**Background**

Machine shops send ground and turned parts to a measuring room to have their roughness checked, and the machine waits. Inspectors want a battery-powered surface roughness tester that stands on the part, draws a stylus across it and shows Ra and Rz, with a stand for checking its calibration. We expect to sell 1,200 a year.

**Goals**

- Trace at least 15 mm, so that five 2.5 mm sampling lengths fit with half a length to spare at each end. A trace takes at most 40 s.
- Follow profiles over 0.1 mm up and down.
- Measure 12 mm deep in 9 mm bores.
- For recesses, the measuring part passes a 35 mm square opening while the display stays outside, on an extension lead sold separately.
- Run 40 hours on a charge.
- Let the user change a worn stylus without tools.

**Constraints**

- Without the stylus part, at most 180 x 72 x 60 mm; with it, at most 205 mm long. At most 500 g with stand and specimen.
- Stylus to ISO 3274: 90 degree cone, 5 um radius, at most 4 mN. Anything else that rubs on the measured surface presses with at most 0.4 N.
- A hand pressing 30 N on the rear of the top does no damage.
- Dry workshop, 5 to 40 °C, some dust.
- Charges through USB Type-C at 5 V. The stand takes a certified glass specimen of 41 x 41 x 6 mm.
- Works cost at most €450. We are a small maker of precision instruments: tooling is limited to €60,000, and one fitter must finish five testers a day.

## Design

**What the stylus is measured against**

The first question is the reference for the stylus. A straight guide in the instrument could be the datum, and would show waviness as well. But a plain slide needs running play. With 0.03 mm of play over 63 mm of guide and the stylus 36 mm ahead of it, the tip can wander 0.015 + 0.03 x 36/63 = 0.03 mm. That swamps a ground surface. Lapped guides would cure it, but not at €450. So a skid rides on the work beside the stylus and the guide's errors move both together. I give up waviness.

The skid is tungsten carbide, because it rubs on every part measured. Its sole has a 40 mm radius along the trace. Between peaks 0.5 mm apart it sinks 0.5²/(8 x 40) = 0.0008 mm. Between peaks 2.5 mm apart it sinks 0.02 mm, so very coarse surfaces will read less truly.

**Two storeys in a narrow drive**

The measuring part has to leave the body, so it becomes a drive unit that docks under the display. Beside the drive, a 50 mm wide cell would make 50 + 23 = 73 mm before any walls, over the 72 mm allowed. I stack them instead: drive, cell, main board, display. The body comes to 160 x 64 x 53 mm.

The same question returns inside the drive. The motor needs a 12.4 mm bay and the guide shafts span 18.6 mm. Side by side, with 1 mm of frame and 1 mm of case on each flank, they fill all 35 mm of the opening. One above the other they fit a case 23 mm wide and 27 mm high, with the shafts 6 mm above the sole and the feed screw at 20 mm.

A rack would be simple, but at 0.5 mm/s a 6 mm pinion turns at only 1.6 rpm, far below what a small gear motor does smoothly. An M5 x 0.5 screw turns at 60 rpm for the same speed, and the bought motor reaches 180. I allow 2 N for friction, leads and switches. At 20 % efficiency that takes 2 x 0.5/(2π x 0.2) = 0.8 N mm, against the motor's 15. The thread's lead angle is about 2 degrees, so the slide stays put with the power off.

The slide is bronze on a hardened 3 mm shaft, with two bores at the ends of its 63 mm length. A second shaft, pinched between a support plate and a sprung PTFE pad, stops roll without play. The brass nut hangs on a 2 mm link pin in a 2.1 mm hole, so the screw's wobble isn't passed on. The price is 0.1 mm of lost motion at each reversal. An Oldham coupling takes up the offset between motor and screw, and a wave washer preloads the screw's two 683 bearings.

The slide can move 22 mm between the frame's walls. I use 17.5 mm for the trace. After about 19.6 mm a ramp on the pickup holder climbs a fixed finger and lifts the stylus for parking.

**From skid to stylus**

The holder hangs on a leaf spring 0.2 mm thick with 7 mm free. The leaf is the hinge. I aim for 0.2 N at the skid. The pickup's weight gives about half of that; the leaf, flat at working height, needs a set that isn't in the model yet. Even at 0.4 N, with a lever of 84 mm, the leaf sees 0.4 x 84/(7 x 0.2²/6) = 720 MPa, which spring-hard 301 stainless stands.

The pickup plugs into the holder. A pin across the plug's flat lets it in only upright, and a ball plunger draws it home. Plug and holder are PEEK, which insulates the contacts.

A piezo element would be the cheapest sensor. But a 2.5 mm wave at 0.5 mm/s is a 0.2 Hz signal, and a piezo's charge leaks away at that pace. I use two coils on ferrite cores, with an aluminium arm rocking under them: one air gap closes as the other opens. The gaps are 0.15 mm, 8 mm either side of the pivot, and the stylus is 37 mm out. A tip movement of 0.1 mm changes each gap by 0.022 mm.

The pivot is a beryllium copper leaf, 0.05 mm thick with 1 mm free. It adds 0.33 mN at the tip over 0.1 mm of travel. Ball pivots would add play just where I can't have it. A coil spring 12.5 mm from the pivot sets the tip force through a screw; 4 mN at the tip is 12 mN at the spring, apart from the arm's own weight.

**What 1,200 a year pays for**

Shells, keys and stand are moulded ABS: four moulds, with the three keys from one of them. Walls are mostly 2 mm with 1 degree of draft. The stand is cored for weight as well. Solid, it would weigh about 135 g instead of about 40, and the set would pass 500 g.

The drive's case is a sawn aluminium extrusion with a 1 mm wall, clamped between two end plates. A die-cast frame would cost another tool and still need its bores machined, so frame, plates, bracket and slide are milled, with inside corners to suit the cutter. Leaves, clamp, lift plate and arm are laser cut. The feed screw and pickup plug are turned, then milled flat. Ferrites are pressed, fired and ground. Motor, coupling, bearings, switches, connectors, display, cell and diamond are bought.

To undock the drive, a fingertip lifts a 2 mm thick tongue in the lower shell. Its barb overlaps the drive by 1 mm, 20 mm from the root, and can rise 1.6 mm before the tongue stops on the upper shell. That is a strain of 3 x 2 x 1.6/(2 x 20²) = 1.2 %, which ABS, yielding near 2 %, takes.

**Order of work at the bench**

The arm gets its armatures and leaf. It goes into the pickup frame after cores and coils, and is centred with a gauge pin through the skid while the clamp is tightened. The diamond is bonded with skid and tip on a flat and the bridge at null, and then the nose cap and cover close the pickup.

Holder, springs and nut go on the slide. Motor, bracket and coupling form another unit. The frame takes the rear bearing, motor, lift plate and drive board, then the slide, and the shafts are threaded through. The feed screw is turned in through its nut; front bearing, case, washer and plates close the drive. Display and main board go in the upper shell, cell and dock board in the lower. Four screws join the shells, and the drive and pickup push in by hand.

**Against the brief**

- Size: met. 161 x 64 x 54 mm over the power switch and keys; 184 mm long with the pickup fully out.
- Mass: met, 450 g with stand and specimen.
- Trace: met, 17.5 mm, in 35 s at 0.5 mm/s.
- Profile range: the arm moves 0.61 mm each way; the reading over 0.1 mm is to be tested.
- Stylus: tip to ISO 3274. Its force, and the skid's, are to be set and tested.
- Bores: met. The nose is 7.2 mm high and the stylus reaches 16 mm in before the pickup's barrel meets the face. A trace there is shorter than the full stroke.
- Opening: met. The drive is 23 mm wide, and about 29.5 mm high with the pickup hanging.
- Stylus change: met, the pickup pulls out by hand. The tester must then be calibrated again on the specimen.
- Running time: not shown. 3.7 V x 3 Ah is 11.1 Wh; at a mean 0.2 W that is 55 hours, but the 0.2 W is a guess, and 40 hours allow 0.28 W. The display's draw must be worked out. Tracing without a pause, at about 0.5 W, would give only 22; the buyer must say whether the 40 hours mean that.
- USB Type-C and specimen: the specimen's fit is met; the pocket leaves 0.2 mm a side. The port has its opening, but the 5 V charging circuit has still to be designed.
- Hand load: not yet proven. Taking the top as a strip 22 mm wide between pillars 40 mm apart, 1.65 mm thick under the grip grooves, 30 N gives 30 MPa. ABS stands about 40, but less at 40 °C, and the strip would sag about 2 mm, down to the power switch. Before release I must work out how much the rear wall helps, or add ribs.
- Workshop: to be tested, at 5 and 40 °C too. Nothing is sealed, so dust and oil can reach the coils and screw. The drive's mouth and the stylus hole need a guard.
- Works cost, tooling and fitting time: not costed. The skid, the bought motor and the short list of moulds serve them. A priced parts list, mould prices and a timed build are still needed.

design.py (build123d, millimetres) builds the pieces and their assembly, and ends with product, the parts list, where each made piece names the folder of its shop programs. Its other words: bodies: what moves as one, the first standing still; joins: how the copies of a body hold; joints: a tree, each at 0 in the pose drawn; after: joints that move first; holds_by: the pair that keeps a setting, or hand, or load; stops: copies that meet at the end of a range; couples: gears, screws, belts and cables; followers: pushed along until they touch; springs: their two ends; cables: drawn only; order: each copy with the way it comes from, and how far; show: about six seconds of the product at work; comes_out: pulls right out; along: threaded on before the wire is fixed; flexes: a piece that bends as the hinge; limbs: a latch, tab or flap that bends as part of its piece; yearly: how many are made in a year; spec: the ratings, loads, sizes and flows of such a product; harnesses: wires and cables with their ends, holds and runs, cut to length. Part 1 of 2:

FILE: design.py
"""Portable skidded surface roughness tester on its calibration stand."""
from math import radians, sqrt, tan

from build123d import *


# Body: x from the tip of the nose, z from the sole
LENGTH, WIDTH, HEIGHT = 160, 64, 53
WALL, RIB, DRAFT, PLAY = 2, 1.5, 1, 0.2
CEILING = HEIGHT - WALL
SEAM, SKIRT = 28.5, 19  # lower edge of the upper shell at the rear and behind the nose
WIDEST, NARROWING = 70, 2.4
NOSE_BOW, NOSE_SLOPE, CHEEK_SLOPE, NOSE_R, EDGE_R = 7.5, 0.5, 0.27, 6, 1
SCREEN_X, SCREEN = 67, (76, 50)
REBATE, FILM_T = (4, 0.3), 0.1
TAB_AT, TAB = (105.5, -30.5), (9, 10)
KEY_X, KEY_PITCH, KEY, KEY_R, KEY_PROUD = 125.5, 18, (15.5, 14), 1.5, 1
KEY_FLANGE = 1.3  # 0.2 under the ceiling
KEYS = [(KEY_X, k * KEY_PITCH) for k in (1, 0, -1)]
GRIP_X, GROOVES, GROOVE_PITCH, GROOVE = 138, 22, 2.7, (1, 0.35)
DISPLAY, DISPLAY_Z = (84, 55, 3), 47.5
TAPE, TAPE_APART = (3.5, 50, 0.5), 80.5
CUSHION, CUSHION_APART = (8, 30, 4), 68
BOARD_X, BOARD_W, BOARD_T, BOARD_TOP = (17, 157.3), 54, 1.6, 44.5
BOARD_SCREWS = [(x, s * y) for x, y in ((21, 9.5), (138, 18)) for s in (1, -1)]
SHELL_SCREWS, PILLAR_TOP = [(x, s * y) for x, y in ((20, 17), (145.5, 20)) for s in (1, -1)], 40
BOSS, PILOT = 4.8, 1.8  # for 2.2 tapping screws
TACT_H, TACT_TRAVEL = 5, 0.25
USB_Y, USB_Z = -8, BOARD_TOP - BOARD_T - 1.65  # USB Type-C receptacle
MASTER_AT, MASTER_Z, MASTER_TRAVEL = (154.5, 8), BOARD_TOP + 2.2, 2
CELL_X, CELL, CELL_TAPE, CELL_PLUG = 72, (61.5, 50, 8), (50, 22, 0.5), (126, -17)
SOLE_INSET, SOLE_R = 6.5, 2.6
LIPS, LIP_L, LIP_Y, LIP_LAND, LIP_LEAD = (35, 113), 10, 9.9, 0.7, 2.1  # keep the drive in its bay
BAY_LEAD, THUMB = 1.5, (130, 14, 4)  # the mouth's bevel, and a recess from which a thumb pushes the drive out
CATCH_X, CATCH_W, BARB, CATCH_LIFT = (3.6, 28), 10, 1.2, 4.8  # lifted, its tip stops on the nose of the upper shell
CATCH_TAB = (2.8, 26.5)  # hangs below the nose, where a fingertip reaches it
DOCK_X, DOCK_W, DOCK_TOP, DOCK_SCREWS = (125.3, 149), 16, 9.7, [(133.7, 0), (145.5, 0)]
HEADER_X, DOCK_PITCH, DOCK_LEAD_X = 128.7, 2, 139.5  # shrouded 2 x 5 connector
DOCK_NETS = "MOTOR+ MOTOR- +3V3 ENCODER HOME PARKED GND EXC_A SIGNAL EXC_B"

# Stand
STAND_X, STAND = 59, (200, 58, 12)
POCKET_X, SPECIMEN = -14, (41, 41, 6)  # ISO 5436-1 specimen; its grooves, microns deep, are not drawn

# Drive: x from its front, z from its sole
DRIVE_X, DRIVE_L, DRIVE_W, DRIVE_H = 8, 115, 23, 27
RIM = DRIVE_H + PLAY + WALL
CASE_WALL, CASE_BEVEL, END_T, END_SPIGOT, TAIL_BEVEL = 1, 2.5, 3, 0.5, 0.8
CASE_X = (END_T - END_SPIGOT, DRIVE_L - END_T + END_SPIGOT)
SPIGOT_PLAY = 0.1  # a side, in the case's bore as extruded
ADAPTER_D, ADAPTER = 3, [(0, 4.5), (0, 19.5)]  # M3, for a height adapter or stand
FRAME_L = DRIVE_L - 2 * END_T - 0.1  # so that the end plates clamp the case
FRAME_W, FRAME_TOP, DECK, FOOT, LEG_GAP = 20.6, 25.8, 14.5, 3, 10.8
NUT_BAY, NUT_ROOF, MOTOR_BAY, LEG_X = (8, 38), 24.6, (42.5, 109.6), 108  # the motor's bay also clears the dock socket's pads
BAY_W, MILL_R = 12.4, 2.2
SCREW_Z, SCREW_D, PITCH, SCREW_X, THREAD_X = 20, 5, 0.5, (3.2, 49), (8, 36.5)  # ISO fine M5 x 0.5
BEARING_D, JOURNAL, BEARING_W, SHOULDER, RING_CLEAR = 7, 3, 3, 4, 5.8  # bearing 683
BEARINGS, SEAT_D, WAVE = (END_T + 0.1, NUT_BAY[1]), JOURNAL - 0.02, (6.8, 0.6, 5)  # a wave washer preloads both
FLAT, FLAT_L = 1, 4.5  # set screw flats, from the axis
COUPLING_X, COUPLING_D, COUPLING_L, HUB_L, TENON = 51, 8, 12, 4, (2.4, 1.5)  # Oldham coupling
MOTOR_X, MOTOR_BOSS, MOTOR_SCREWS = 63, 4, (4.5, -4.5)  # N20 gear motor
BRACKET_X, BRACKET_Z, BRACKET_W, EAR_Z = (59.5, MOTOR_X), (16.5, 23.5), BAY_W - PLAY, 21.5
NOTCH_X, EAR_SCREWS = (BRACKET_X[0] - 0.1, MOTOR_X + 0.1), [(sum(BRACKET_X) / 2, y) for y in (8.3, -8.3)]
END_SCREWS, END_DEPTH = [(8.3, 22), (-8.3, 22)], 6.5
SHAFT_D, SHAFT_Y, SHAFT_Z, RUN, BREAK = 3, 7.8, 6, 0.03, 0.3
SHAFT_SCREWS = [(x, y) for x in (5.5, 110) for y in (SHAFT_Y, -SHAFT_Y)]
OVERRUN, STROKE = 1, 17.5  # the end switches work halfway through the overrun
SLIDE_X, SLIDE_W, SLIDE_TOP, SLIDE_WINDOW = (NUT_BAY[0] + OVERRUN, 72), 4.8, 10.5, (19, 53)
TOWER_L, TOWER_TOP = 8, 22.5
TRAVEL = NUT_BAY[1] - SLIDE_X[0] - TOWER_L
PARK = TRAVEL - OVERRUN
LINK_X = SLIDE_X[0] + TOWER_L / 2
NUT_L, NUT_H, NUT_Y, PIN_D, LINK_HOLE, LINK_DEPTH = 7, 8, (-4, 5.2), 2, 2.1, 1.9
TRIP_X, TRIP_DEPTH = 69.5, 2.2  # switch pin
MOUNT_X, MOUNT_Z = (56, 66), (4.7, 8.5)
UNDER_SCREWS, OVER_SCREWS = [[(x, y) for x in (58.5, 63.5)] for y in (-1, 3.4)]
LEAF_T, SKID_SPRING_X, SKID_SPRING_W, SUPPORT_T, PAD = 0.2, 44.2, 7, 1, (6, 3, 1)
LEAF_SEAT, MOUNT_LIP, SHELF_LIP = SKID_SPRING_W + 0.05, 0.15, 0.6  # seats in slide and holder aim the pickup along the shaft
HOLDER_X, HOLDER_W, HOLDER_Z, SHELF_X, LEAD_IN = (30, 43.5), 9, (1.7, 12.5), 49, 7.6
KEY_PIN_X, KEY_PIN, KEY_PIN_Y = 32.4, (1.5, 8), -3.7  # lies across the plug's flat
DETENT_X, DETENT, BALL_D, BALL_STROKE = 35.5, (3, 4), 1.5, 0.5  # ball plunger
SHELF_SCREWS = [(46.3, 1.9), (46.3, -1.9)]
RAMP, RAMP_Y = [(30, 10.5), (32, 10.5), (35.6, 12.1), (35.6, 12.5), (30, 12.5)], -6.2
LIFT_T, LIFT_Y, LIFT_X, LIFT_WEB, FINGER, FINGER_R = 0.5, -5.5, (43.5, 60.6), 57.6, (52.1, 9.3, 11), 0.8
LIFT_SCREWS = [(47, -8.3), (53, -8.3)]  # a ball-end key reaches them past the shaft
PCB_X, PCB_T, PCB_SCREWS = (61.2, 111.8), 0.8, [(72, -8), (102, -8), (102, 8)]
SOCKET_X, LIMIT_REACH, LIMIT_TRAVEL = 106.2, 4, 1.5
LIMITS = (TRIP_X - PIN_D / 2 - LIMIT_REACH, TRIP_X + PIN_D / 2 + PARK + LIMIT_REACH)
CLIP_H, CLIP_BORE, LEAD_X, MOTOR_LEAD_X = 0.9, 1.4, 75, 101.5
CLIPS = [(63.5, -3.6, MOUNT_Z[1] + LEAF_T + CLIP_H), (83, 3.6, DECK - PCB_T - CLIP_H)]
LEAD_ARCH, LEAD_HOLD = (93.5, 0, 25.2), (101, 5.3, 24.5)  # the motor's lead arches over the encoder's magnet to the bay's wall
MOUTH, MOUTH_Z, PORT = (LEG_GAP, 13.3), 7.35, (13.8, 7.6)  # the sill lies under the case's floor, on which a hanging pickup rides
PORT_Z = DECK - PCB_T - DOCK_PITCH
SMALL, SMALL_CLEAR, TAP_DEPTH = 1.6, 1.8, 4.5  # M1.6 screws

# Pickup: x as on the body, z from its axis
PICKUP_X, PICKUP_Z, PICKUP_D, COVER_WALL, COVER_X = -3, 7, 9, 0.3, (1.5, 37.5)
BOND = 0.05  # play of bonded seats
CORE_D = PICKUP_D - 2 * COVER_WALL - BOND
NOSE_Z, NOSE_D, NOSE_WALL, NOSE_X = -2, 3.4, 0.3, (-22, 3.5)
SKID_D, SKID_L, SKID_FOOT, SKID_R = 4.4, 6, 2.4, 40
CROWN_X, CROWN_R = -1.2, 3  # the skid touches just ahead of the stylus, and is crowned across too
STYLUS_X, STYLUS_D, STYLUS_HOLE = -19, 0.5, 1.2  # ISO 3274 tip
CAP_T, CAP_SPIGOT = 0.5, 0.8
BEAM_END, BEAM_Z, CHANNEL_Z, SOLDER_X = 35.5, -0.6, 1.1, 29.5
PIVOT_X, PIVOT_FREE, PIVOT_T, PIVOT_W, PIVOT_LAP = 18, 1, 0.05, 3.4, 3.5
PIVOT_SEAT, PIVOT_SCREW, PIVOT_PIN_X, PIVOT_PIN, CLAMP_T = (12.4, PIVOT_X - PIVOT_FREE / 2), 15.7, 13.4, (0.8, 3), 0.5
COILS, COIL_SEAT, COIL_D, POLE_D, POLE_L, YOKE_T = (PIVOT_X - 8, PIVOT_X + 8), 4.5, 4.2, 2, 2.2, 1
YOKE_D = COIL_SEAT - 2 * BOND
ARM_T, ARM_W, ARM_TIP, ARMATURE = 1, 5.8, 1.2, (4, 0.75)
ARM_TOP, SWING = NOSE_Z + ARM_T / 2, 0.95  # degrees until an armature meets its pole
SPRING_X, SPRING_D, SPRING_WIRE, SPRING_L = 5.5, 1.7, 0.1, 3.5
SPRING_Z, SPRING_BORE = ARM_TOP - 0.3, 2.2  # it stands in a seat of the arm, and works in a smooth bore
PLUG_X, PLUG_SEAT, PLUG_D, PLUG_L, PLUG_FLAT = 34.5, 3.5, 6, 10.5, 2.3
DIMPLE_D, DIMPLE_LEAD = 1.4, 0.1  # the ball bears on the dimple's rear flank, and draws the plug onto its shoulder
DIMPLE_AT = DRIVE_X + DETENT_X - DIMPLE_LEAD - PLUG_X
KEY_Z = PICKUP_Z + PLUG_FLAT + 0.05
BALL_Z = PICKUP_Z + PLUG_FLAT - DIMPLE_D / 2 + DIMPLE_LEAD + BALL_D / sqrt(2)
CONTACT_D, PLUG_PIN, PIN_POINT, TAIL = 1.2, (0.8, 7), 0.25, 0.8
CONTACTS = [(1.75, -0.55), (0.85, 0.9), (-0.85, 0.9), (-1.75, -0.55)]
PICKUP_NETS = "EXC_A TAP EXC_B GND"

UP, DOWN = (Align.CENTER, Align.CENTER, Align.MIN), (Align.CENTER, Align.CENTER, Align.MAX)
CUT = Mode.SUBTRACT


def corners(x, y):
    return [(x[0], y[0]), (x[1], y[0]), (x[1], y[1]), (x[0], y[1])]


def about(size, middle=0):
    return middle - size / 2, middle + size / 2


def block(x, y, z):
    return Solid.make_box(x[1] - x[0], y[1] - y[0], z[1] - z[0], Plane((x[0], y[0], z[0])))


def plan(z, inset):
    """Outline of the upper shell at height z, drawn in by inset."""
    rise = z - SEAM
    lean = rise * tan(radians(DRAFT)) + inset
    side, rear = WIDTH / 2 - lean, LENGTH - lean
    cheek = (NOSE_BOW + CHEEK_SLOPE * rise + 0.6 * inset, side - NARROWING)
    with BuildSketch() as outline:
        with BuildLine():
            ThreePointArc(cheek, (NOSE_SLOPE * rise + 1.1 * inset, 0), (cheek[0], -cheek[1]))
            for s in (1, -1):
                TangentArc((WIDEST, s * side), (cheek[0], s * cheek[1]), tangent=(-1, 0))
            Polyline((WIDEST, side), (rear, side), (rear, -side), (WIDEST, -side))
        make_face()
    return outline.face()


def hood(inset):
    """The upper shell, solid."""
    with BuildPart() as body:
        loft([Pos(0, 0, z) * plan(z, inset) for z in (SKIRT - 1, HEIGHT - inset)], ruled=True)
        fillet(body.faces().sort_by(Axis.Z)[-1].edges().sort_by(Axis.X)[0], NOSE_R - inset)
        sides = [f for f in body.faces() if abs(f.normal_at().Y) > 0.9]
        rim = [e for f in sides for e in f.edges() if e.center().Z > SKIRT and abs(e.center().X - WIDEST) > 1]
        fillet(rim + [body.faces().sort_by(Axis.Z)[-1].edges().sort_by(Axis.X)[-1]], EDGE_R - inset / 4)
    return body.part


def under_seam():
    """All below the upper shell's edge, which arches over the bay and sweeps down behind the nose."""
    with BuildPart() as below:
        with BuildSketch(Plane.XZ) as side:
            Polygon((-40, SEAM), (-40, -20), (200, -20), (200, SEAM), (110, SEAM), (28, SKIRT), (8, SKIRT), (4, SEAM), align=None)
            for x, radius in ((110, 300), (28, 200), (8, 6)):
                fillet(side.vertices().filter_by_position(Axis.X, x - 0.1, x + 0.1), radius)
        extrude(amount=WIDTH, both=True)
    return below.part


def make_upper_shell():
    with BuildPart() as shell:
        add(hood(0))
        add(hood(WALL), mode=CUT)
        add(under_seam(), mode=CUT)
        with BuildSketch(Plane.XY.offset(HEIGHT)):
            with Locations((SCREEN_X, 0)):
                RectangleRounded(SCREEN[0] + 2 * PLAY, SCREEN[1] + 2 * PLAY, 0.4)
            with Locations(KEYS):
                RectangleRounded(KEY[0] + 2 * PLAY, KEY[1] + 2 * PLAY, KEY_R + PLAY)
        extrude(amount=-WALL, mode=CUT)
        with Locations((SCREEN_X + (SCREEN[0] + REBATE[0]) / 2, 0, HEIGHT)):
            Box(REBATE[0], SCREEN[1] - 1, REBATE[1], align=DOWN, mode=CUT)
        with BuildSketch(Plane.YZ.offset(GRIP_X)):
            with Locations((0, HEIGHT)), GridLocations(GROOVE_PITCH, 0, GROOVES, 1):
                Trapezoid(*GROOVE, 55, rotation=180, align=(Align.CENTER, Align.MIN))
        extrude(amount=LENGTH - GRIP_X, mode=CUT)
        with BuildSketch(Plane.XY.offset(CEILING)):  # ribs round the display
            with Locations((SCREEN_X, 0)):
                with GridLocations(DISPLAY[0] + 2 * PLAY + RIB, 42, 2, 2):
                    Rectangle(RIB, 5)
                with GridLocations(50, DISPLAY[1] + 3.2, 2, 2):
                    Rectangle(RIB, 2.8)
        extrude(amount=-2, taper=DRAFT)
        for places, z in ((BOARD_SCREWS, BOARD_TOP), (SHELL_SCREWS, PILLAR_TOP)):
            with Locations([(*p, z) for p in places]):
                Cone(BOSS / 2, BOSS / 2 + 0.15, CEILING - z, align=UP)
                Cone(PILOT / 2, PILOT / 2 - (CEILING - z) / 100, CEILING - z, align=UP, mode=CUT)
        with BuildSketch(Plane.YZ.offset(LENGTH)):  # USB Type-C port and master switch
            with Locations((USB_Y, USB_Z)):
                RectangleRounded(9.8, 4.2, 1)
            with Locations((MASTER_AT[1], MASTER_Z)):
                RectangleRounded(MASTER_TRAVEL + 3, 2.5, 0.5)
        extrude(amount=-2 * WALL, mode=CUT)
        with BuildSketch(Plane.YZ.offset(LENGTH)):  # recess for the plug's grip
            with Locations((USB_Y, USB_Z)):
                RectangleRounded(13, 7, 2)
        extrude(amount=-1.2, mode=CUT)
    return shell.part


def tub(inset):
    """The lower shell, solid. Its rim nests in the upper shell."""
    with BuildPart() as body:
        loft([Pos(0, 0, inset) * plan(RIM, SOLE_INSET + 0.9 * inset), Pos(0, 0, RIM) * plan(RIM, WALL + PLAY + inset)], ruled=True)
        fillet([e for e in body.edges() if e.center().Z < RIM - 1 and abs(e.center().X - WIDEST) > 1], SOLE_R - inset)
    return body.part


def bay(grown):
    """The drive's bay, the thumb recess and the screw wells, grown by a wall."""
    high, flare = DRIVE_H + PLAY + grown, DRIVE_H * tan(radians(DRAFT))
    with BuildPart() as room:
        with BuildSketch():
            Polygon(*corners((-10, DRIVE_X + DRIVE_L + flare + grown), about(DRIVE_W + 2 * (PLAY + flare + grown))), align=None)
        extrude(amount=high, taper=DRAFT)
        with BuildSketch():
            Polygon(*corners((DRIVE_L, THUMB[0] + grown), about(THUMB[1] + 2 * grown)), align=None)
        extrude(amount=THUMB[2] + grown, taper=DRAFT)
        with Locations(SHELL_SCREWS):
            Cone(2.9 + 0.7 * grown, 2.45 + 0.7 * grown, PILLAR_TOP - WALL + grown, rotation=(0, 0, 90), align=UP)
    return room.part


def lips(more=0):
    """Bevelled like the case; their front halves flare, and lift the drive's tail in."""
    with BuildPart() as ledges:
        with BuildSketch(*[Plane.YZ.offset(x) for x in LIPS]) as sections:
            outer = LIP_Y + 3.5 + 3 * more
            Polygon((LIP_Y, 0), (outer, 0), (outer, WALL), (LIP_Y + WALL - LIP_LAND, WALL), (LIP_Y, LIP_LAND), align=None)
        extrude(amount=LIP_L / 2 + more)
        lead = Vector(-LIP_L / 2, LIP_LEAD)
        extrude(sections.sketch, lead.length + more, dir=lead.normalized())
        mirror(about=Plane.XZ)
    return ledges.part


def bay_windows():
    """Openings over the lips and for the dock plug, through which the mould's core reaches."""
    with BuildPart() as windows:
        with BuildSketch(Plane.XY.offset(LIP_LAND)):
            with Locations([(x, s * (LIP_Y + 2.5)) for x in LIPS for s in (1, -1)]):
                Rectangle(LIP_L, 5)
        extrude(amount=RIM, taper=-DRAFT)
        add(lips(1), mode=CUT)
        with BuildSketch(Plane.XY.offset(DOCK_TOP - BOARD_T - 0.3)):
            with Locations((DOCK_X[0] - 1, 0)):
                Rectangle(4, DOCK_W + 0.6)
        extrude(amount=RIM, taper=-DRAFT)
    return windows.part


def make_lower_shell():
    with BuildPart() as room:
        add(tub(WALL))
        add(bay(WALL), mode=CUT)
        with BuildSketch(Plane.XY.offset(WALL)):  # ribs tie the pillars and the bay to the walls
            with Locations([(x, 1.4 * y) for x, y in SHELL_SCREWS]):
                Rectangle(RIB, 12)
            with Locations((CELL_X + 3, 0)):
                Rectangle(RIB, WIDTH)
        extrude(amount=RIM - 2 * WALL, taper=0.6, mode=CUT)
        with Locations([(*p, WALL) for p in DOCK_SCREWS]):
            Cone(BOSS / 2 + 0.15, BOSS / 2, DOCK_TOP - BOARD_T - WALL, align=UP, mode=CUT)
    with BuildPart() as shell:
        add(tub(0))
        with Locations([(*p, RIM) for p in SHELL_SCREWS]):
            Cone(3.85, 3.7, PILLAR_TOP - RIM, align=UP)
        add(room.part, mode=CUT)
        add(bay(0), mode=CUT)
        for s in (1, -1):
            chamfer(shell.edges().sort_by_distance((0, s * DRIVE_W / 2, DRIVE_H / 3))[0], BAY_LEAD)
        add(lips())
        add(bay_windows(), mode=CUT)
        add(block((0, CATCH_X[1]), about(CATCH_W + 2.4), (RIM - WALL, RIM)), mode=CUT)
        with BuildSketch(Plane.XZ):  # the catch, a tongue of the bay's roof
            hook, under = DRIVE_X - PLAY, RIM - WALL
            Polygon((CATCH_X[0], RIM), CATCH_TAB, (hook - 0.8, under - BARB), (hook, under - BARB), (hook, under), (CATCH_X[1], under), (CATCH_X[1], RIM), align=None)
        extrude(amount=CATCH_W / 2, both=True)
        with BuildSketch(Plane.XY.offset(RIM)):  # ends of the cell's pocket
            with Locations((CELL_X + 0.5, 0)), GridLocations(CELL[0] + 4.2, 0, 2, 1):
                Rectangle(1.2, 16)
        extrude(amount=2.5, taper=DRAFT)
        with Locations([(*p, PILLAR_TOP) for p in SHELL_SCREWS]):
            Cylinder(1.25, WALL, align=DOWN, mode=CUT)
        with Locations([(*p, WALL) for p in DOCK_SCREWS]):
            Cylinder(PILOT / 2, DOCK_TOP, align=UP, mode=CUT)
    return shell.part


def make_key():
    """Stands with its stem on z = 0."""
    top = HEIGHT + KEY_PROUD - BOARD_TOP - TACT_H
    with BuildPart() as key:
        with BuildSketch():  # flange
            RectangleRounded(KEY[0] + 2.4, KEY[1] + 2.4, KEY_R)
        extrude(amount=KEY_FLANGE)
        with BuildSketch(Plane.XY.offset(KEY_FLANGE)):
            RectangleRounded(*KEY, KEY_R)
        extrude(amount=top - KEY_FLANGE, taper=DRAFT)
        fillet(key.faces().sort_by(Axis.Z)[-1].edges(), 0.5)
        with BuildSketch():
            RectangleRounded(KEY[0] - 2.6, KEY[1] - 2.6, 0.6)
        extrude(amount=top - 1.5, taper=DRAFT, mode=CUT)
        Box(4, 1.1, top - 1.5, align=UP)  # crossed stem
        Box(1.1, 4, top - 1.5, align=UP)
    return key.part


def stand_form(inset):
    """The stand, solid, with the specimen's pocket."""
    with BuildPart() as form:
        with BuildSketch():
            RectangleRounded(STAND[0] - 2 * inset, STAND[1] - 2 * inset, 3.5 - inset)
        extrude(amount=STAND[2] - inset, taper=DRAFT)
        fillet(form.faces().sort_by(Axis.Z)[-1].edges(), 1.5 - inset / 2)
        with BuildSketch(Plane.XY.offset(STAND[2] - SPECIMEN[2] - inset)):
            with Locations((POCKET_X - STAND_X, 0)):
                RectangleRounded(SPECIMEN[0] + 2 * (PLAY + inset), SPECIMEN[1] + 2 * (PLAY + inset), 0.5 + inset)
        extrude(amount=STAND[2], taper=-DRAFT, mode=CUT)
    return form.part


def make_stand():
    with BuildPart() as stand:
        add(stand_form(0))
        add(stand_form(WALL), mode=CUT)
        for size, places in (((1.2, STAND[1] - WALL), [(x, 0) for x in (-20, 20, 60)]), ((150, 1.2), [(24, 9), (24, -9)])):  # ribs
            with BuildSketch(Plane.XY.offset(STAND[2] - WALL)):
                with Locations(places):
                    Rectangle(*size)
            extrude(amount=-6, taper=0.6)
    return stand.part


def slab(length, width, thick, radius=0.5):
    with BuildPart() as piece:
        with BuildSketch():
            RectangleRounded(length, width, radius)
        extrude(amount=thick)
    return piece.part


def rod(d, length, bore=0):
    with BuildPart() as piece:
        Cylinder(d / 2, length, align=UP)
        if bore:
            Hole(bore / 2)
    return piece.part


def turned(*steps):
    """Diameters and their lengths, in a row along z."""
    z = 0
    with BuildPart() as piece:
        for d, length in steps:
            with Locations((0, 0, z)):
                Cylinder(d / 2, length, align=UP)
            z += length
    return piece.part


def make_film():
    with BuildPart() as film:
        with BuildSketch() as blank:
            Rectangle(*SCREEN)
            with Locations((SCREEN[0] / 2, -SCREEN[1] / 2)):
                Rectangle(3.5, 4, align=Align.MAX)  # ear under the tab
            fillet(blank.vertices(), 0.3)
        extrude(amount=FILM_T)
    return film.part


def make_tab():
    return slab(*TAB, FILM_T)


def make_display_tape():
    return slab(*TAPE)


def make_cushion():
    return slab(*CUSHION)


def make_cell_tape():
    return slab(*CELL_TAPE)


def drive_section(inset=0):
    half, bevel = DRIVE_W / 2 - inset, CASE_BEVEL - 0.6 * inset
    with BuildSketch() as section:
        Polygon(*corners((-half, half), (inset, DRIVE_H - inset)), align=None)
        chamfer(section.vertices().group_by(Axis.Y)[0], bevel)
        fillet(section.vertices().group_by(Axis.Y)[-1], 1.3 - inset)
    return section.face()


def make_case():
    with BuildPart() as case:
        with BuildSketch(Plane.YZ.offset(CASE_X[0])):
            add(drive_section())
            add(drive_section(CASE_WALL), mode=CUT)
        extrude(amount=CASE_X[1] - CASE_X[0])
    return case.part


def end_plate(opening, height, radius):
    """Lies with its outer face up on z = 0; y is the drive's height."""
    with BuildPart() as plate:
        with BuildSketch():
            add(drive_section())
        extrude(amount=END_SPIGOT - END_T)
        with BuildSketch():
            add(drive_section(CASE_WALL + SPIGOT_PLAY))
        extrude(amount=-END_T)
        with BuildSketch(), Locations((0, height)):
            RectangleRounded(*opening, radius)
        extrude(amount=-END_T, mode=CUT)
        with Locations(END_SCREWS):
            CounterSinkHole(1.1, 2.25, counter_sink_angle=90)  # ISO 10642 M2
    return plate.part


def make_front_plate():
    with BuildPart() as plate:
        add(end_plate(MOUTH, MOUTH_Z, 4))
        with Locations((0, SCREW_Z, -END_T)):
            Cylinder(BEARING_D / 2, END_SPIGOT, align=UP, mode=CUT)  # seat of the wave washer
    return plate.part


def make_rear_plate():
    with BuildPart() as plate:
        add(end_plate(PORT, PORT_Z, MILL_R))
        chamfer(plate.faces().sort_by(Axis.Z)[-1].outer_wire().edges(), TAIL_BEVEL)
        with Locations(ADAPTER):
            Hole(ADAPTER_D / 2)
    return plate.part


def make_frame():
    ends = (END_T, END_T + FRAME_L)
    with BuildPart() as frame:
        add(block(ends, about(FRAME_W), (FOOT, FRAME_TOP)))
        add(block((NUT_BAY[0], LEG_X), about(FRAME_W), (FOOT, DECK)), mode=CUT)
        add(block(ends, about(LEG_GAP), (FOOT, DECK)), mode=CUT)
        for x, y, top in ((NUT_BAY, (-BAY_W / 2, FRAME_W), NUT_ROOF), (MOTOR_BAY, about(BAY_W), FRAME_TOP)):
            with BuildSketch() as pocket:
                Polygon(*corners(x, y), align=None)
                fillet(pocket.vertices(), MILL_R)
            extrude(amount=top, mode=CUT)
        add(block(NOTCH_X, about(FRAME_W), (EAR_Z, FRAME_TOP)), mode=CUT)
        with Locations(Plane.YZ):
            with Locations((0, SCREW_Z)):
                Cylinder(BEARING_D / 2, NUT_BAY[1] + BEARING_W, align=UP, mode=CUT)
                Cylinder(RING_CLEAR / 2, MOTOR_BAY[0], align=UP, mode=CUT)
            with Locations((SHAFT_Y, SHAFT_Z), (-SHAFT_Y, SHAFT_Z)):
                Cylinder(SHAFT_D / 2, DRIVE_L, align=UP, mode=CUT)
            with Locations([(*p, x) for p in END_SCREWS for x in ends]):
                Cylinder(1, 2 * END_DEPTH, mode=CUT)  # M2
        with Locations([(*p, DECK) for p in LIFT_SCREWS + PCB_SCREWS]):
            Cylinder(SMALL / 2, TAP_DEPTH, align=UP, mode=CUT)
        with Locations([(*p, EAR_Z) for p in EAR_SCREWS] + [(*p, SHAFT_Z) for p in SHAFT_SCREWS]):
            Cylinder(SMALL / 2, TAP_DEPTH, align=DOWN, mode=CUT)
    return frame.part


def make_motor_bracket():
    with BuildPart() as bracket:
        with BuildSketch(Plane.YZ.offset(BRACKET_X[0])):
            Polygon(*corners(about(BRACKET_W), BRACKET_Z), align=None)
            Polygon(*corners(about(FRAME_W), (EAR_Z, BRACKET_Z[1])), align=None)
            with Locations((0, SCREW_Z)):
                Circle(MOTOR_BOSS / 2, mode=CUT)
            with Locations([(y, SCREW_Z) for y in MOTOR_SCREWS]):
                Circle(SMALL_CLEAR / 2, mode=CUT)
        extrude(amount=BRACKET_X[1] - BRACKET_X[0])
        with Locations([(*p, EAR_Z) for p in EAR_SCREWS]):
            Hole(SMALL_CLEAR / 2)
    return bracket.part


def make_shaft():
    with BuildPart() as shaft:
        Cylinder((SHAFT_D - RUN) / 2, FRAME_L - 0.6, align=UP)
        chamfer(shaft.edges().filter_by(GeomType.CIRCLE), BREAK)
    return shaft.part


def make_slide():
    bar = about(SLIDE_W, SHAFT_Y)
    with BuildPart() as slide:
        add(block(SLIDE_X, bar, (FOOT, SLIDE_TOP)))
        add(block(about(TOWER_L, LINK_X), bar, (FOOT, TOWER_TOP)))
        fillet(slide.edges().sort_by_distance((SLIDE_X[0] + TOWER_L, SHAFT_Y, SLIDE_TOP))[0], MILL_R + 1)
        add(block(MOUNT_X, (-HOLDER_W / 2, SHAFT_Y), (MOUNT_Z[0] - MOUNT_LIP, MOUNT_Z[1])))
        add(block(MOUNT_X, about(LEAF_SEAT), (FOOT, MOUNT_Z[0])), mode=CUT)
        with BuildSketch(Plane.XZ):
            with Locations((sum(SLIDE_WINDOW) / 2, SHAFT_Z)):
                SlotOverall(SLIDE_WINDOW[1] - SLIDE_WINDOW[0], SHAFT_D + 1)
            with Locations((LINK_X, SCREW_Z)):
                Circle((PIN_D + BOND) / 2)
        extrude(amount=-FRAME_W, mode=CUT)
        with Locations(Plane.YZ), Locations((SHAFT_Y, SHAFT_Z)):
            Cylinder(SHAFT_D / 2, DRIVE_L, align=UP, mode=CUT)
        with Locations((TRIP_X, SHAFT_Y, SLIDE_TOP)):
            Cylinder((PIN_D + BOND) / 2, TRIP_DEPTH, align=DOWN, mode=CUT)
        with Locations(UNDER_SCREWS + OVER_SCREWS):
            Hole(SMALL / 2)
    return slide.part


def feed_steps():
    marks = (SCREW_X[0], BEARINGS[0] + BEARING_W, *THREAD_X, NUT_BAY[1], SCREW_X[1])
    return [(d, b - a) for d, a, b in zip((SEAT_D, SHOULDER, SCREW_D, SHOULDER, SEAT_D), marks, marks[1:])]


def make_feed_screw():
    length = SCREW_X[1] - SCREW_X[0]
    with BuildPart() as screw:
        add(turned(*feed_steps()))
        rims = screw.edges().filter_by(GeomType.CIRCLE)
        chamfer([e for e in rims if e.radius == SCREW_D / 2] + rims.sort_by(Axis.Z)[::len(rims) - 1], 0.3)
        add(block(about(JOURNAL), (FLAT, JOURNAL), (length - FLAT_L, length)), mode=CUT)
    return screw.part


def make_nut():
    with BuildPart() as nut:
        add(block(about(NUT_L), NUT_Y, about(NUT_H)))
        with Locations(Plane.YZ):
            Hole(SCREW_D / 2)
        with Locations(Plane.XZ.offset(-NUT_Y[1])):
            Hole(LINK_HOLE / 2, LINK_DEPTH)
    return nut.part


def make_holder():
    seat = MOUNT_Z[0] - LEAF_T
    with BuildPart() as holder:
        with BuildSketch(Plane.XZ) as side:
            Polygon(*corners(HOLDER_X, HOLDER_Z), align=None)
            Polygon(*corners((HOLDER_X[0], SHELF_X), (HOLDER_Z[0], seat + SHELF_LIP)), align=None)
            fillet(side.vertices().sort_by_distance((HOLDER_X[1], seat + SHELF_LIP))[0], 1.7)
        extrude(amount=HOLDER_W / 2, both=True)
        with BuildSketch(Plane.XY.offset(seat)) as slot:
            Polygon(*corners((HOLDER_X[1], MOUNT_X[0]), about(LEAF_SEAT)), align=None)
            fillet(slot.vertices(), MILL_R / 2)
        extrude(amount=HOLDER_Z[1], mode=CUT)
        with BuildSketch(Plane.XZ):
            Polygon(*RAMP, align=None)
        extrude(amount=-RAMP_Y)
        with Locations(Pos(HOLDER_X[0], 0, PICKUP_Z) * FORE):
            CounterSinkHole(PLUG_D / 2, LEAD_IN / 2, PLUG_L + PLAY, 90)
            with Locations(CONTACTS):
                Hole((PLUG_PIN[0] + BOND) / 2)
        with Locations(KEY_PIN_AT):
            Cylinder((KEY_PIN[0] + BOND) / 2, HOLDER_W, align=UP, mode=CUT)
        with Locations((DETENT_X, 0, PICKUP_Z)):
            Cylinder(DETENT[0] / 2, HOLDER_Z[1], align=UP, mode=CUT)
        with Locations(SHELF_SCREWS):
            Hole(SMALL / 2)
    return holder.part


def strip(x, y, z, thick, holes, pins=()):
    with BuildPart() as piece:
        with BuildSketch(Plane.XY.offset(z)) as blank:
            Polygon(*corners(x, y), align=None)
            fillet(blank.vertices(), 0.5)
            with Locations(holes):
                Circle(SMALL_CLEAR / 2, mode=CUT)
            for place in pins:
                with Locations(place):
                    Circle(PIVOT_PIN[0] / 2 + BOND, mode=CUT)
        extrude(amount=thick)
    return piece.part


def make_skid_spring():
    return strip((SKID_SPRING_X, MOUNT_X[1]), about(SKID_SPRING_W), MOUNT_Z[0] - LEAF_T, LEAF_T, SHELF_SCREWS + UNDER_SCREWS)


def make_support_plate():
    return strip(MOUNT_X, (-SHAFT_Y - SHAFT_D / 2, SKID_SPRING_W / 2), MOUNT_Z[0] - LEAF_T - SUPPORT_T, SUPPORT_T, UNDER_SCREWS)


def make_pad_spring():
    return strip(MOUNT_X, (-SHAFT_Y - SHAFT_D / 2, SHAFT_Y - SLIDE_W / 2 - PLAY), MOUNT_Z[1], LEAF_T, OVER_SCREWS)


def make_pad():
    return slab(*PAD)


def make_lift_plate():
    with BuildPart() as plate:
        with BuildSketch(Plane.YZ.offset(LIFT_X[0])) as section:
            inner, outer = (LIFT_Y, DECK - LIFT_T), (LIFT_Y + LIFT_T, DECK)
            Polygon((-FRAME_W / 2, DECK), (-FRAME_W / 2, inner[1]), inner, (LIFT_Y, FINGER[1]), (outer[0], FINGER[1]), outer, align=None)
            fillet(section.vertices().sort_by_distance(inner)[0], LIFT_T)
            fillet(section.vertices().sort_by_distance(outer)[0], 2 * LIFT_T)
        extrude(amount=LIFT_X[1] - LIFT_X[0])
        add(block((LIFT_X[0], LIFT_WEB), (LIFT_Y - 2 * LIFT_T, 0), (FINGER[2], DECK)), mode=CUT)
        add(block((LIFT_X[0], FINGER[0]), (LIFT_Y, 0), (0, DECK)), mode=CUT)
        fillet(plate.edges().filter_by(Axis.Y).sort_by_distance((FINGER[0], LIFT_Y, FINGER[2]))[0], FINGER_R)
        with BuildSketch(Plane.XY.offset(DECK)):  # the slots set where lifting starts
            with Locations(LIFT_SCREWS):
                SlotOverall(SMALL_CLEAR + 1.2, SMALL_CLEAR)
        extrude(amount=-LIFT_T, mode=CUT)
    return plate.part


def board(outlines, holes, hole, thick):
    with BuildPart() as bare:
        with BuildSketch() as outline:
            for x, width in outlines:
                Polygon(*corners(x, about(width)), align=None)
            fillet(outline.vertices(), 0.6)
            with Locations(holes):
                Circle(hole / 2, mode=CUT)
        extrude(amount=thick)
    return bare.part


def make_main_board():
    return board([(BOARD_X, 26), ((SCREEN_X, BOARD_X[1]), 32), ((27, 142), BOARD_W)], BOARD_SCREWS, 2.4, BOARD_T)


def make_dock_board():
    return board([(DOCK_X, DOCK_W)], DOCK_SCREWS, 2.4, BOARD_T)


def make_drive_board():
    return board([(PCB_X, LEG_GAP - 2 * PLAY), ((PCB_X[0], LEG_X - 0.5), FRAME_W - 2 * PLAY)], PCB_SCREWS, SMALL_CLEAR, PCB_T)


def make_pickup_frame():
    with BuildPart() as frame:
        with Locations(Plane.YZ.offset(PICKUP_X)):
            add(turned((PICKUP_D, COVER_X[0] - PICKUP_X), (CORE_D, BEAM_END - COVER_X[0])))
        add(block((NOSE_X[1], BEAM_END), about(PICKUP_D), (-PICKUP_D, BEAM_Z)), mode=CUT)
        add(block((SOLDER_X, BEAM_END), about(PICKUP_D), (BEAM_Z, PLUG_FLAT + RUN)), mode=CUT)
        add(block(PIVOT_SEAT, about(PIVOT_W), (ARM_TOP + PIVOT_T, 0)))
        with BuildSketch(Plane.XY.offset(CHANNEL_Z)) as channel:  # for the coils' leads
            Polygon(*corners((SPRING_X + 1, BEAM_END + 5), (PIVOT_W / 2, PICKUP_D)), align=None)
            fillet(channel.vertices(), 1.7)
        extrude(amount=-PICKUP_D, mode=CUT)
        with Locations([(x, 0, BEAM_Z) for x in COILS]):
            Cylinder(COIL_SEAT / 2, POLE_L + YOKE_T, align=UP, mode=CUT)
        with Locations((SPRING_X, 0)):
            Hole(1)  # M2
            Hole(SPRING_BORE / 2, SPRING_Z + SPRING_L)
        with Locations((PIVOT_SCREW, 0)):
            Hole(SMALL / 2)
        with Locations((PIVOT_PIN_X, 0, ARM_TOP - CLAMP_T)):
            Cylinder((PIVOT_PIN[0] + BOND) / 2, PIVOT_PIN[1], align=UP, mode=CUT)
        with Locations(Plane.YZ), Locations((0, NOSE_Z)):
            Hole((NOSE_D + BOND) / 2, NOSE_X[1])
    return frame.part


def make_cover():
    return rod(PICKUP_D, COVER_X[1] - COVER_X[0], PICKUP_D - 2 * COVER_WALL)


def make_nose_tube():
    with BuildPart() as tube:
        add(rod(NOSE_D, NOSE_X[1] - NOSE_X[0], NOSE_D - 2 * NOSE_WALL))
        with Locations(Location((0, 0, STYLUS_X - NOSE_X[0]), (90, 0, 0))):
            Cylinder(STYLUS_HOLE / 2, NOSE_D, align=UP, mode=CUT)
    return tube.part


def make_nose_cap():
    return turned((NOSE_D, CAP_T), (NOSE_D - 2 * NOSE_WALL - BOND, CAP_SPIGOT))


def skid_views():
    """The skid from the front and from the side, about the stylus's tip, before its sole is crowned."""
    axis, front, sole = PICKUP_Z + NOSE_Z, NOSE_X[0] - STYLUS_X, -0.05
    with BuildSketch() as end:
        with Locations((0, axis)):
            Circle(SKID_D / 2)
            Rectangle(SKID_FOOT, axis + 0.2, align=(Align.CENTER, Align.MAX))
            fillet([v for v in end.vertices() if 1 < v.Y < axis - 1], 0.5)
            Circle((NOSE_D + BOND) / 2, mode=CUT)
    with BuildSketch() as side:
        Polygon((front, sole), (1.6, sole), (front + SKID_L, 2.6), (front + SKID_L, 8), (front, 8), align=None)
        fillet(side.vertices().group_by(Axis.Y)[0], 0.8)
    return end.face(), side.face()


def make_skid():
    end, side = skid_views()
    with BuildPart() as skid:
        extrude(Plane.YZ * end, SKID_L, both=True)
        extrude(Plane.XZ * side, SKID_D, both=True, mode=Mode.INTERSECT)
        with BuildSketch(Plane.XY.offset(SKID_R)), Locations((CROWN_X - SKID_R, 0)):
            Rectangle(2, SKID_FOOT + 1)
            Circle(CROWN_R, align=(Align.MIN, Align.CENTER), mode=CUT)
        revolve(axis=Axis((CROWN_X, 0, SKID_R), (0, 1, 0)), mode=CUT)
        Cylinder(STYLUS_HOLE / 2, 3 * PICKUP_Z, rotation=(0, 0, 180), mode=CUT)
    return skid.part


def make_arm():
    with BuildPart() as arm:
        with BuildSketch() as blank:
            half = [(STYLUS_X - 0.8, ARM_TIP / 2), (NOSE_X[1] + 0.3, ARM_TIP / 2), (SPRING_X + 1, ARM_W / 2), (COILS[1] + 2, ARM_W / 2)]
            Polygon(*[(x, -y) for x, y in half], *half[::-1], align=None)
            Polygon(*corners((PIVOT_SEAT[0] - 0.3, PIVOT_X + PIVOT_FREE / 2), about(PIVOT_W + 0.5)), align=None, mode=CUT)
            fillet(blank.vertices(), 0.3)
            with Locations((STYLUS_X, 0)):
                Circle((STYLUS_D + BOND) / 2, mode=CUT)
        extrude(amount=ARM_T)
        with Locations((SPRING_X, 0, ARM_T)):
            Hole(SPRING_D / 2 + BOND, ARM_TOP - SPRING_Z)
    return arm.part


def make_pivot_leaf():
    return strip((PIVOT_SEAT[0], PIVOT_SEAT[1] + PIVOT_FREE + PIVOT_LAP), about(PIVOT_W), 0, PIVOT_T, [(PIVOT_SCREW, 0)], [(PIVOT_PIN_X, 0)])


def make_pivot_clamp():
    return strip(PIVOT_SEAT, about(PIVOT_W), 0, CLAMP_T, [(PIVOT_SCREW, 0)], [(PIVOT_PIN_X, 0)])


def make_armature():
    return rod(*ARMATURE)


def make_core():
    return turned((POLE_D, POLE_L), (YOKE_D, YOKE_T))


def make_coil():
    return rod(COIL_D, POLE_L - 0.1, POLE_D + BOND)


def make_force_spring():
    return rod(SPRING_D, SPRING_L, SPRING_D - 2 * SPRING_WIRE)


def plug_steps():
    return (CORE_D, PLUG_SEAT), (PLUG_D - RUN, PLUG_L)


def make_plug():
    with BuildPart() as plug:
        add(turned(*plug_steps()))
        chamfer(plug.edges().sort_by(Axis.Z)[-1], BREAK)
        with BuildSketch(Plane.YZ):  # one flat keys it to the frame, the other to the holder
            tip = PLUG_SEAT + PLUG_L
            Polygon(*corners((PLUG_FLAT, PLUG_D), (0, BEAM_END - PLUG_X)), align=None)
            Polygon((PLUG_FLAT, PLUG_SEAT), (PLUG_D, PLUG_SEAT), (PLUG_D, tip), (PLUG_FLAT - BREAK, tip), (PLUG_FLAT, tip - BREAK / tan(radians(30))), align=None)
        extrude(amount=PLUG_D, both=True, mode=CUT)
        with Locations(Location((0, PLUG_FLAT, DIMPLE_AT), (-90, 0, 0))):
            Cone(0, DIMPLE_D / 2, DIMPLE_D / 2, align=DOWN, mode=CUT)
        with Locations(CONTACTS):
            Hole(CONTACT_D / 2)
    return plug.part


def make_plug_pin():
    with BuildPart() as pin:
        add(rod(*PLUG_PIN))
        chamfer(pin.edges().filter_by(GeomType.CIRCLE), PIN_POINT)
    return pin.part


# Bought parts
def make_specimen():
    return slab(*SPECIMEN, 1)


def make_pan_screw(d, length, head, high):
    with BuildPart() as screw:
        Cylinder(head / 2, high, align=UP)
        fillet(screw.edges().sort_by(Axis.Z)[-1], 0.45 * high)
        Cylinder(d / 2, length, align=DOWN)
        with Locations((0, 0, high)), PolarLocations(0, 2, 0, 180):
            Box(head / 2, d / 5, high, mode=CUT)
    return screw.part


def make_socket_screw(d, length, head=0, high=0):
    """A cap screw; countersunk if its head has no height; a set screw without a head."""
    with BuildPart() as screw:
        Cylinder(d / 2, length, align=DOWN)
        chamfer(screw.edges().sort_by(Axis.Z)[0], 0.12 * d)
        if high:
            Cylinder(head / 2, high, align=UP)
        elif head:
            Cone(d / 2, head / 2, (head - d) / 2, align=DOWN)
        with BuildSketch(Plane.XY.offset(high)):
            RegularPolygon(0.75 if head else d / 4, 6)
        extrude(amount=-0.8, mode=CUT)
    return screw.part


def make_motor():
    with BuildPart() as motor:
        Box(12, 10, 9, align=DOWN)
        Cylinder((MOTOR_BOSS - BOND) / 2, 0.8, align=UP)
        Hole(JOURNAL / 2 + RUN, 4.5)
        with Locations([(y, 0) for y in MOTOR_SCREWS]):
            Hole(SMALL / 2, 2.2)
        with BuildSketch(Plane.XY.offset(-9)):
            Circle(6)
            Rectangle(13, 10, mode=Mode.INTERSECT)
        extrude(amount=-15)
        with Locations((0, 0, -32)):  # encoder magnet and board
            add(turned((7.6, 3), (1, 2), (5, 3)))
        with Locations((0, 0, -26)):
            Box(12, 10, 1, align=DOWN)
    return motor.part


def make_motor_shaft():
    with BuildPart() as shaft:
        with Locations((0, 0, -4.5)):
            Cylinder(JOURNAL / 2, 14.5, align=UP)
        add(block(about(JOURNAL), (FLAT, JOURNAL), (1, 10)), mode=CUT)
    return shaft.part


def make_bearing_ring(d, bore, balls):
    with BuildPart() as ring:
        add(rod(d, BEARING_W, bore))
        with Locations((0, 0, BEARING_W / 2)):
            Torus((BEARING_D + JOURNAL) / 4, 0.5 if balls else 0.52, mode=Mode.ADD if balls else CUT)
    return ring.part


def make_coupling_hub():
    with BuildPart() as hub:
        Cylinder(COUPLING_D / 2, HUB_L + TENON[1], align=UP)
        with Locations((0, 0, HUB_L)), GridLocations(COUPLING_D + TENON[0], 0, 2, 1):
            Box(COUPLING_D, COUPLING_D, TENON[1], align=UP, mode=CUT)
        Hole(JOURNAL / 2)
        with Locations(Location((0, 0, HUB_L / 2), (-90, 0, 0))):
            Cylinder(1, COUPLING_D, align=UP, mode=CUT)  # M2
    return hub.part


def make_coupling_disc():
    """The hubs' tenons slide in its crossed slots."""
    length = COUPLING_L - 2 * HUB_L - PLAY
    with BuildPart() as disc:
        Cylinder(COUPLING_D / 2, length)
        with Locations([Pos(0, 0, z) * Rot(0, 0, turn) for z, turn in zip(about(length), (0, 90))]):
            Box(TENON[0], COUPLING_D, 2 * TENON[1], mode=CUT)
    return disc.part


def make_detent():
    with BuildPart() as sleeve:
        add(rod(*DETENT))
        Hole(BALL_D / 2 + 0.02, DETENT[1] - 1)
        with Locations((0, 0, DETENT[1])):
            Box(0.4, DETENT[0], 1, mode=CUT)
    return sleeve.part


def make_stylus():
    with BuildPart() as stylus:
        Cone(0.005, STYLUS_D / 2, STYLUS_D / 2, align=UP)
        extrude(stylus.faces().sort_by(Axis.Z)[-1], PICKUP_Z + ARM_TOP - STYLUS_D / 2)
    return stylus.part


def make_contact():
    with BuildPart() as contact:
        add(turned((CONTACT_D - BOND, PLUG_SEAT + PLUG_L), (0.6, TAIL)))
        Hole(PLUG_PIN[0] / 2 - 0.01, 4.5)
    return contact.part


def make_clip():
    with BuildPart() as clip:
        with BuildSketch(Plane.YZ):
            Circle(CLIP_H)
            Rectangle(2 * CLIP_H, CLIP_H, align=(Align.CENTER, Align.MAX))
            Circle(CLIP_BORE / 2, mode=CUT)
            Rectangle(0.4, CLIP_H, align=(Align.CENTER, Align.MIN), mode=CUT)
        extrude(amount=1.6, both=True)
    return clip.part


def dock_tails(end):
    """The ten angled pins of a dock connector, from the board to x = end."""
    with BuildPart() as pins:
        for k in range(-2, 3):
            for x, z in ((DOCK_PITCH / 2, 1), (-DOCK_PITCH / 2, 1 + DOCK_PITCH)):
                add(block(about(0.5, x), about(0.5, k * DOCK_PITCH), (0, z + 0.25)))
                add(block((x, end), about(0.5, k * DOCK_PITCH), about(0.5, z)))
    return pins.part


def dock_nose(grown):
    """The dock socket's section. Two cut corners polarise it."""
    with BuildSketch() as nose:
        with Locations((0, DOCK_PITCH)):
            Rectangle(10.2 + 2 * grown, 4 + 2 * grown)
        chamfer(nose.vertices().group_by(Axis.Y)[-1], 0.7 + 0.6 * grown)
    return nose.sketch


def make_dock_plug():
    with BuildPart() as header:
        add(block((2.5, 4), about(10), (0, 4)))
        extrude(Plane.YZ.offset(3.5) * dock_nose(0.8), 4.9)
        loft([Plane.YZ.offset(x) * dock_nose(grown) for x, grown in ((4, 0.1), (7.8, 0.1), (8.4, 0.6))], ruled=True, mode=CUT)
        add(dock_tails(7.1))
    return header.part


def make_dock_socket():
    with BuildPart() as socket:
        loft([Pos(x, 0, 2 * DOCK_PITCH) * FLIP * AFT * dock_nose(grown) for x, grown in ((2.3, 0), (9.8, 0), (10.1, -0.3))], ruled=True)
        add(dock_tails(2.5))
        with Locations(Plane.YZ.offset(10.1)), Locations((0, DOCK_PITCH)), GridLocations(DOCK_PITCH, DOCK_PITCH, 5, 2):
            Box(0.5, 0.5, 4.5, align=DOWN, mode=CUT)
    return socket.part


def make_display():
    with BuildPart() as display:
        Box(*DISPLAY, align=UP)
        Box(*SCREEN, HEIGHT - DISPLAY_Z, align=UP)
    return display.part


def make_cell():
    with BuildPart() as cell:
        Box(*CELL, align=UP)
        fillet(cell.edges().filter_by(Axis.X), 2.4)
    return cell.part


def make_tact_body():
    with BuildPart() as body:
        Box(6, 6, 3.5, align=UP)
        with GridLocations(0, 4.5, 1, 2):
            Box(9, 0.7, 0.3, align=UP)
        with Locations((0, 0, 2.7 - TACT_TRAVEL)):
            Cylinder(1.85, 2, align=UP, mode=CUT)
    return body.part


def make_master_body():
    with BuildPart() as body:
        Box(4.5, 8.6, 4.4, align=UP)
        add(block((1.25, 3), about(2 + MASTER_TRAVEL), about(1.6, 2.2)), mode=CUT)
    return body.part


def make_limit_body():
    with BuildPart() as body:
        Box(5, 3, 2, align=DOWN)
        add(block((0, 3), about(1.7), about(1.1, -1.1)), mode=CUT)
    return body.part

BODY = Pos(0, 0, STAND[2])
DRIVE = BODY * Pos(DRIVE_X, 0, 0)
PICKUP = BODY * Pos(0, 0, PICKUP_Z)
AFT, FORE, FLIP = Plane.YZ.location, Plane.YZ.location * Rot(0, 180, 0), Rot(180, 0, 0)
KEY_PIN_AT = Location((KEY_PIN_X, KEY_PIN_Y, KEY_Z + KEY_PIN[0] / 2), (-90, 0, 0))

if __name__ == "__main__":
    key, tape, cushion, shaft = make_key(), make_display_tape(), make_cushion(), make_shaft()
    armature, core, coil, plug_pin, contact = make_armature(), make_core(), make_coil(), make_plug_pin(), make_contact()
    tact, button = make_tact_body(), rod(3.5, TACT_H - 2.7)
    limit, plunger = make_limit_body(), block((LIMIT_TRAVEL, LIMIT_REACH), about(1.6), about(1, -1.1))
    inner_ring, outer_ring = make_bearing_ring(4.3, JOURNAL, False), make_bearing_ring(BEARING_D, 4.4, True)
    board_screw, shell_screw = make_pan_screw(2.2, 6.5, 4.2, 1.8), make_pan_screw(2.2, 9.5, 4.2, 1.8)
    small_screw, end_screw, set_screw = make_pan_screw(SMALL, 3, 3.2, 1.3), make_socket_screw(2, 6, 4.48), make_socket_screw(2, 3)
    lift_screw, motor_screw, shaft_screw = make_socket_screw(SMALL, 3, 3, SMALL), make_socket_screw(SMALL, 5, 3, SMALL), make_socket_screw(SMALL, 2)
    hubs = [DRIVE * Pos(x, 0, SCREW_Z) * way for x, way in zip(about(COUPLING_L, COUPLING_X), (AFT, Rot(-90, 0, 0) * FORE))]
    bearings = [DRIVE * Pos(x, 0, SCREW_Z) * AFT for x in BEARINGS]
    limits = [DRIVE * Pos(x, SHAFT_Y, DECK - PCB_T) * Rot(0, 0, turn) for x, turn in zip(LIMITS, (0, 180))]
    assembly = Compound(children=[
        Pos(STAND_X, 0, 0) * make_stand(),  # Stand-1
        BODY * Pos(POCKET_X, 0, -SPECIMEN[2]) * make_specimen(),  # Specimen-1
        BODY * make_lower_shell(),  # Lower shell-1
        BODY * make_upper_shell(),  # Upper shell-1
        *[BODY * Pos(*p, PILLAR_TOP - WALL) * FLIP * shell_screw for p in SHELL_SCREWS],  # Shell screw
        *[BODY * Pos(*p, BOARD_TOP + TACT_H) * key for p in KEYS],  # Key
        BODY * Pos(SCREEN_X, 0, DISPLAY_Z) * make_display(),  # Display-1
        *[BODY * Pos(x, 0, CEILING - TAPE[2]) * tape for x in about(TAPE_APART, SCREEN_X)],  # Display tape
        *[BODY * Pos(x, 0, BOARD_TOP) * cushion for x in about(CUSHION_APART, SCREEN_X)],  # Display cushion
        BODY * Pos(SCREEN_X, 0, HEIGHT) * make_film(),  # Screen film-1
        BODY * Pos(*TAB_AT, HEIGHT + FILM_T) * make_tab(),  # Film tab-1
        BODY * Pos(0, 0, BOARD_TOP - BOARD_T) * make_main_board(),  # Main board-1
        *[BODY * Pos(*p, BOARD_TOP - BOARD_T) * FLIP * board_screw for p in BOARD_SCREWS],  # Board screw
        *[BODY * Pos(*p, BOARD_TOP) * tact for p in KEYS],  # Key switch
        *[BODY * Pos(*p, BOARD_TOP + 2.7) * button for p in KEYS],  # Key switch button
        BODY * Pos(*MASTER_AT, BOARD_TOP) * make_master_body(),  # Master switch-1
        BODY * Pos(*MASTER_AT, MASTER_Z) * block((1.3, 6.25), (-2, 0), about(1.5)),  # Master switch lever-1
        BODY * Pos(CELL_X, 0, RIM) * make_cell_tape(),  # Cell tape-1
        BODY * Pos(CELL_X, 0, RIM + CELL_TAPE[2]) * make_cell(),  # Cell-1
        BODY * Pos(0, 0, DOCK_TOP - BOARD_T) * make_dock_board(),  # Dock board-1
        *[BODY * Pos(*p, DOCK_TOP) * board_screw for p in DOCK_SCREWS],  # Board screw
        BODY * Pos(HEADER_X, 0, DOCK_TOP) * Rot(0, 0, 180) * make_dock_plug(),  # Dock plug-1
        DRIVE * make_case(),  # Drive case-1
        DRIVE * FORE * make_front_plate(),  # Front plate-1
        DRIVE * Pos(DRIVE_L, 0, 0) * AFT * make_rear_plate(),  # Rear plate-1
        *[DRIVE * Pos(x, *p) * way * end_screw for x, way in ((0, FORE), (DRIVE_L, AFT)) for p in END_SCREWS],  # End screw
        DRIVE * make_frame(),  # Drive frame-1
        *[DRIVE * Pos(END_T + 0.3, y, SHAFT_Z) * AFT * shaft for y in (SHAFT_Y, -SHAFT_Y)],  # Guide shaft
        *[DRIVE * Pos(*p, SHAFT_Z - (SHAFT_D - RUN) / 2 - 2) * FLIP * shaft_screw for p in SHAFT_SCREWS],  # Shaft screw
        DRIVE * make_motor_bracket(),  # Motor bracket-1
        DRIVE * Pos(MOTOR_X, 0, SCREW_Z) * FORE * make_motor(),  # Gear motor-1
        DRIVE * Pos(MOTOR_X, 0, SCREW_Z) * Rot(-90, 0, 0) * FORE * make_motor_shaft(),  # Motor shaft-1
        *[DRIVE * Pos(BRACKET_X[0], y, SCREW_Z) * FORE * motor_screw for y in MOTOR_SCREWS],  # Motor screw
        *[DRIVE * Pos(*p, BRACKET_Z[1]) * motor_screw for p in EAR_SCREWS],  # Motor screw
        *[place * make_coupling_hub() for place in hubs],  # Coupling hub
        DRIVE * Pos(COUPLING_X, 0, SCREW_Z) * AFT * make_coupling_disc(),  # Coupling disc-1
        *[place * Location((0, FLAT + 3, HUB_L / 2), (-90, 0, 0)) * set_screw for place in hubs],  # Set screw
        DRIVE * Pos(BEARINGS[0], 0, SCREW_Z) * FORE * rod(*WAVE),  # Wave washer-1
        DRIVE * Pos(SCREW_X[0], 0, SCREW_Z) * AFT * make_feed_screw(),  # Feed screw-1
        *[place * inner_ring for place in bearings],  # Bearing inner ring
        *[place * outer_ring for place in bearings],  # Bearing outer ring
        DRIVE * Pos(LINK_X, 0, SCREW_Z) * make_nut(),  # Feed nut-1
        DRIVE * make_slide(),  # Slide-1
        DRIVE * Pos(LINK_X, NUT_Y[1] - LINK_DEPTH + PLAY, SCREW_Z) * Rot(-90, 0, 0) * rod(PIN_D, 6),  # Link pin-1
        DRIVE * Pos(TRIP_X, SHAFT_Y, SLIDE_TOP - TRIP_DEPTH) * rod(PIN_D, 5),  # Switch pin-1
        DRIVE * make_skid_spring(),  # Skid spring-1
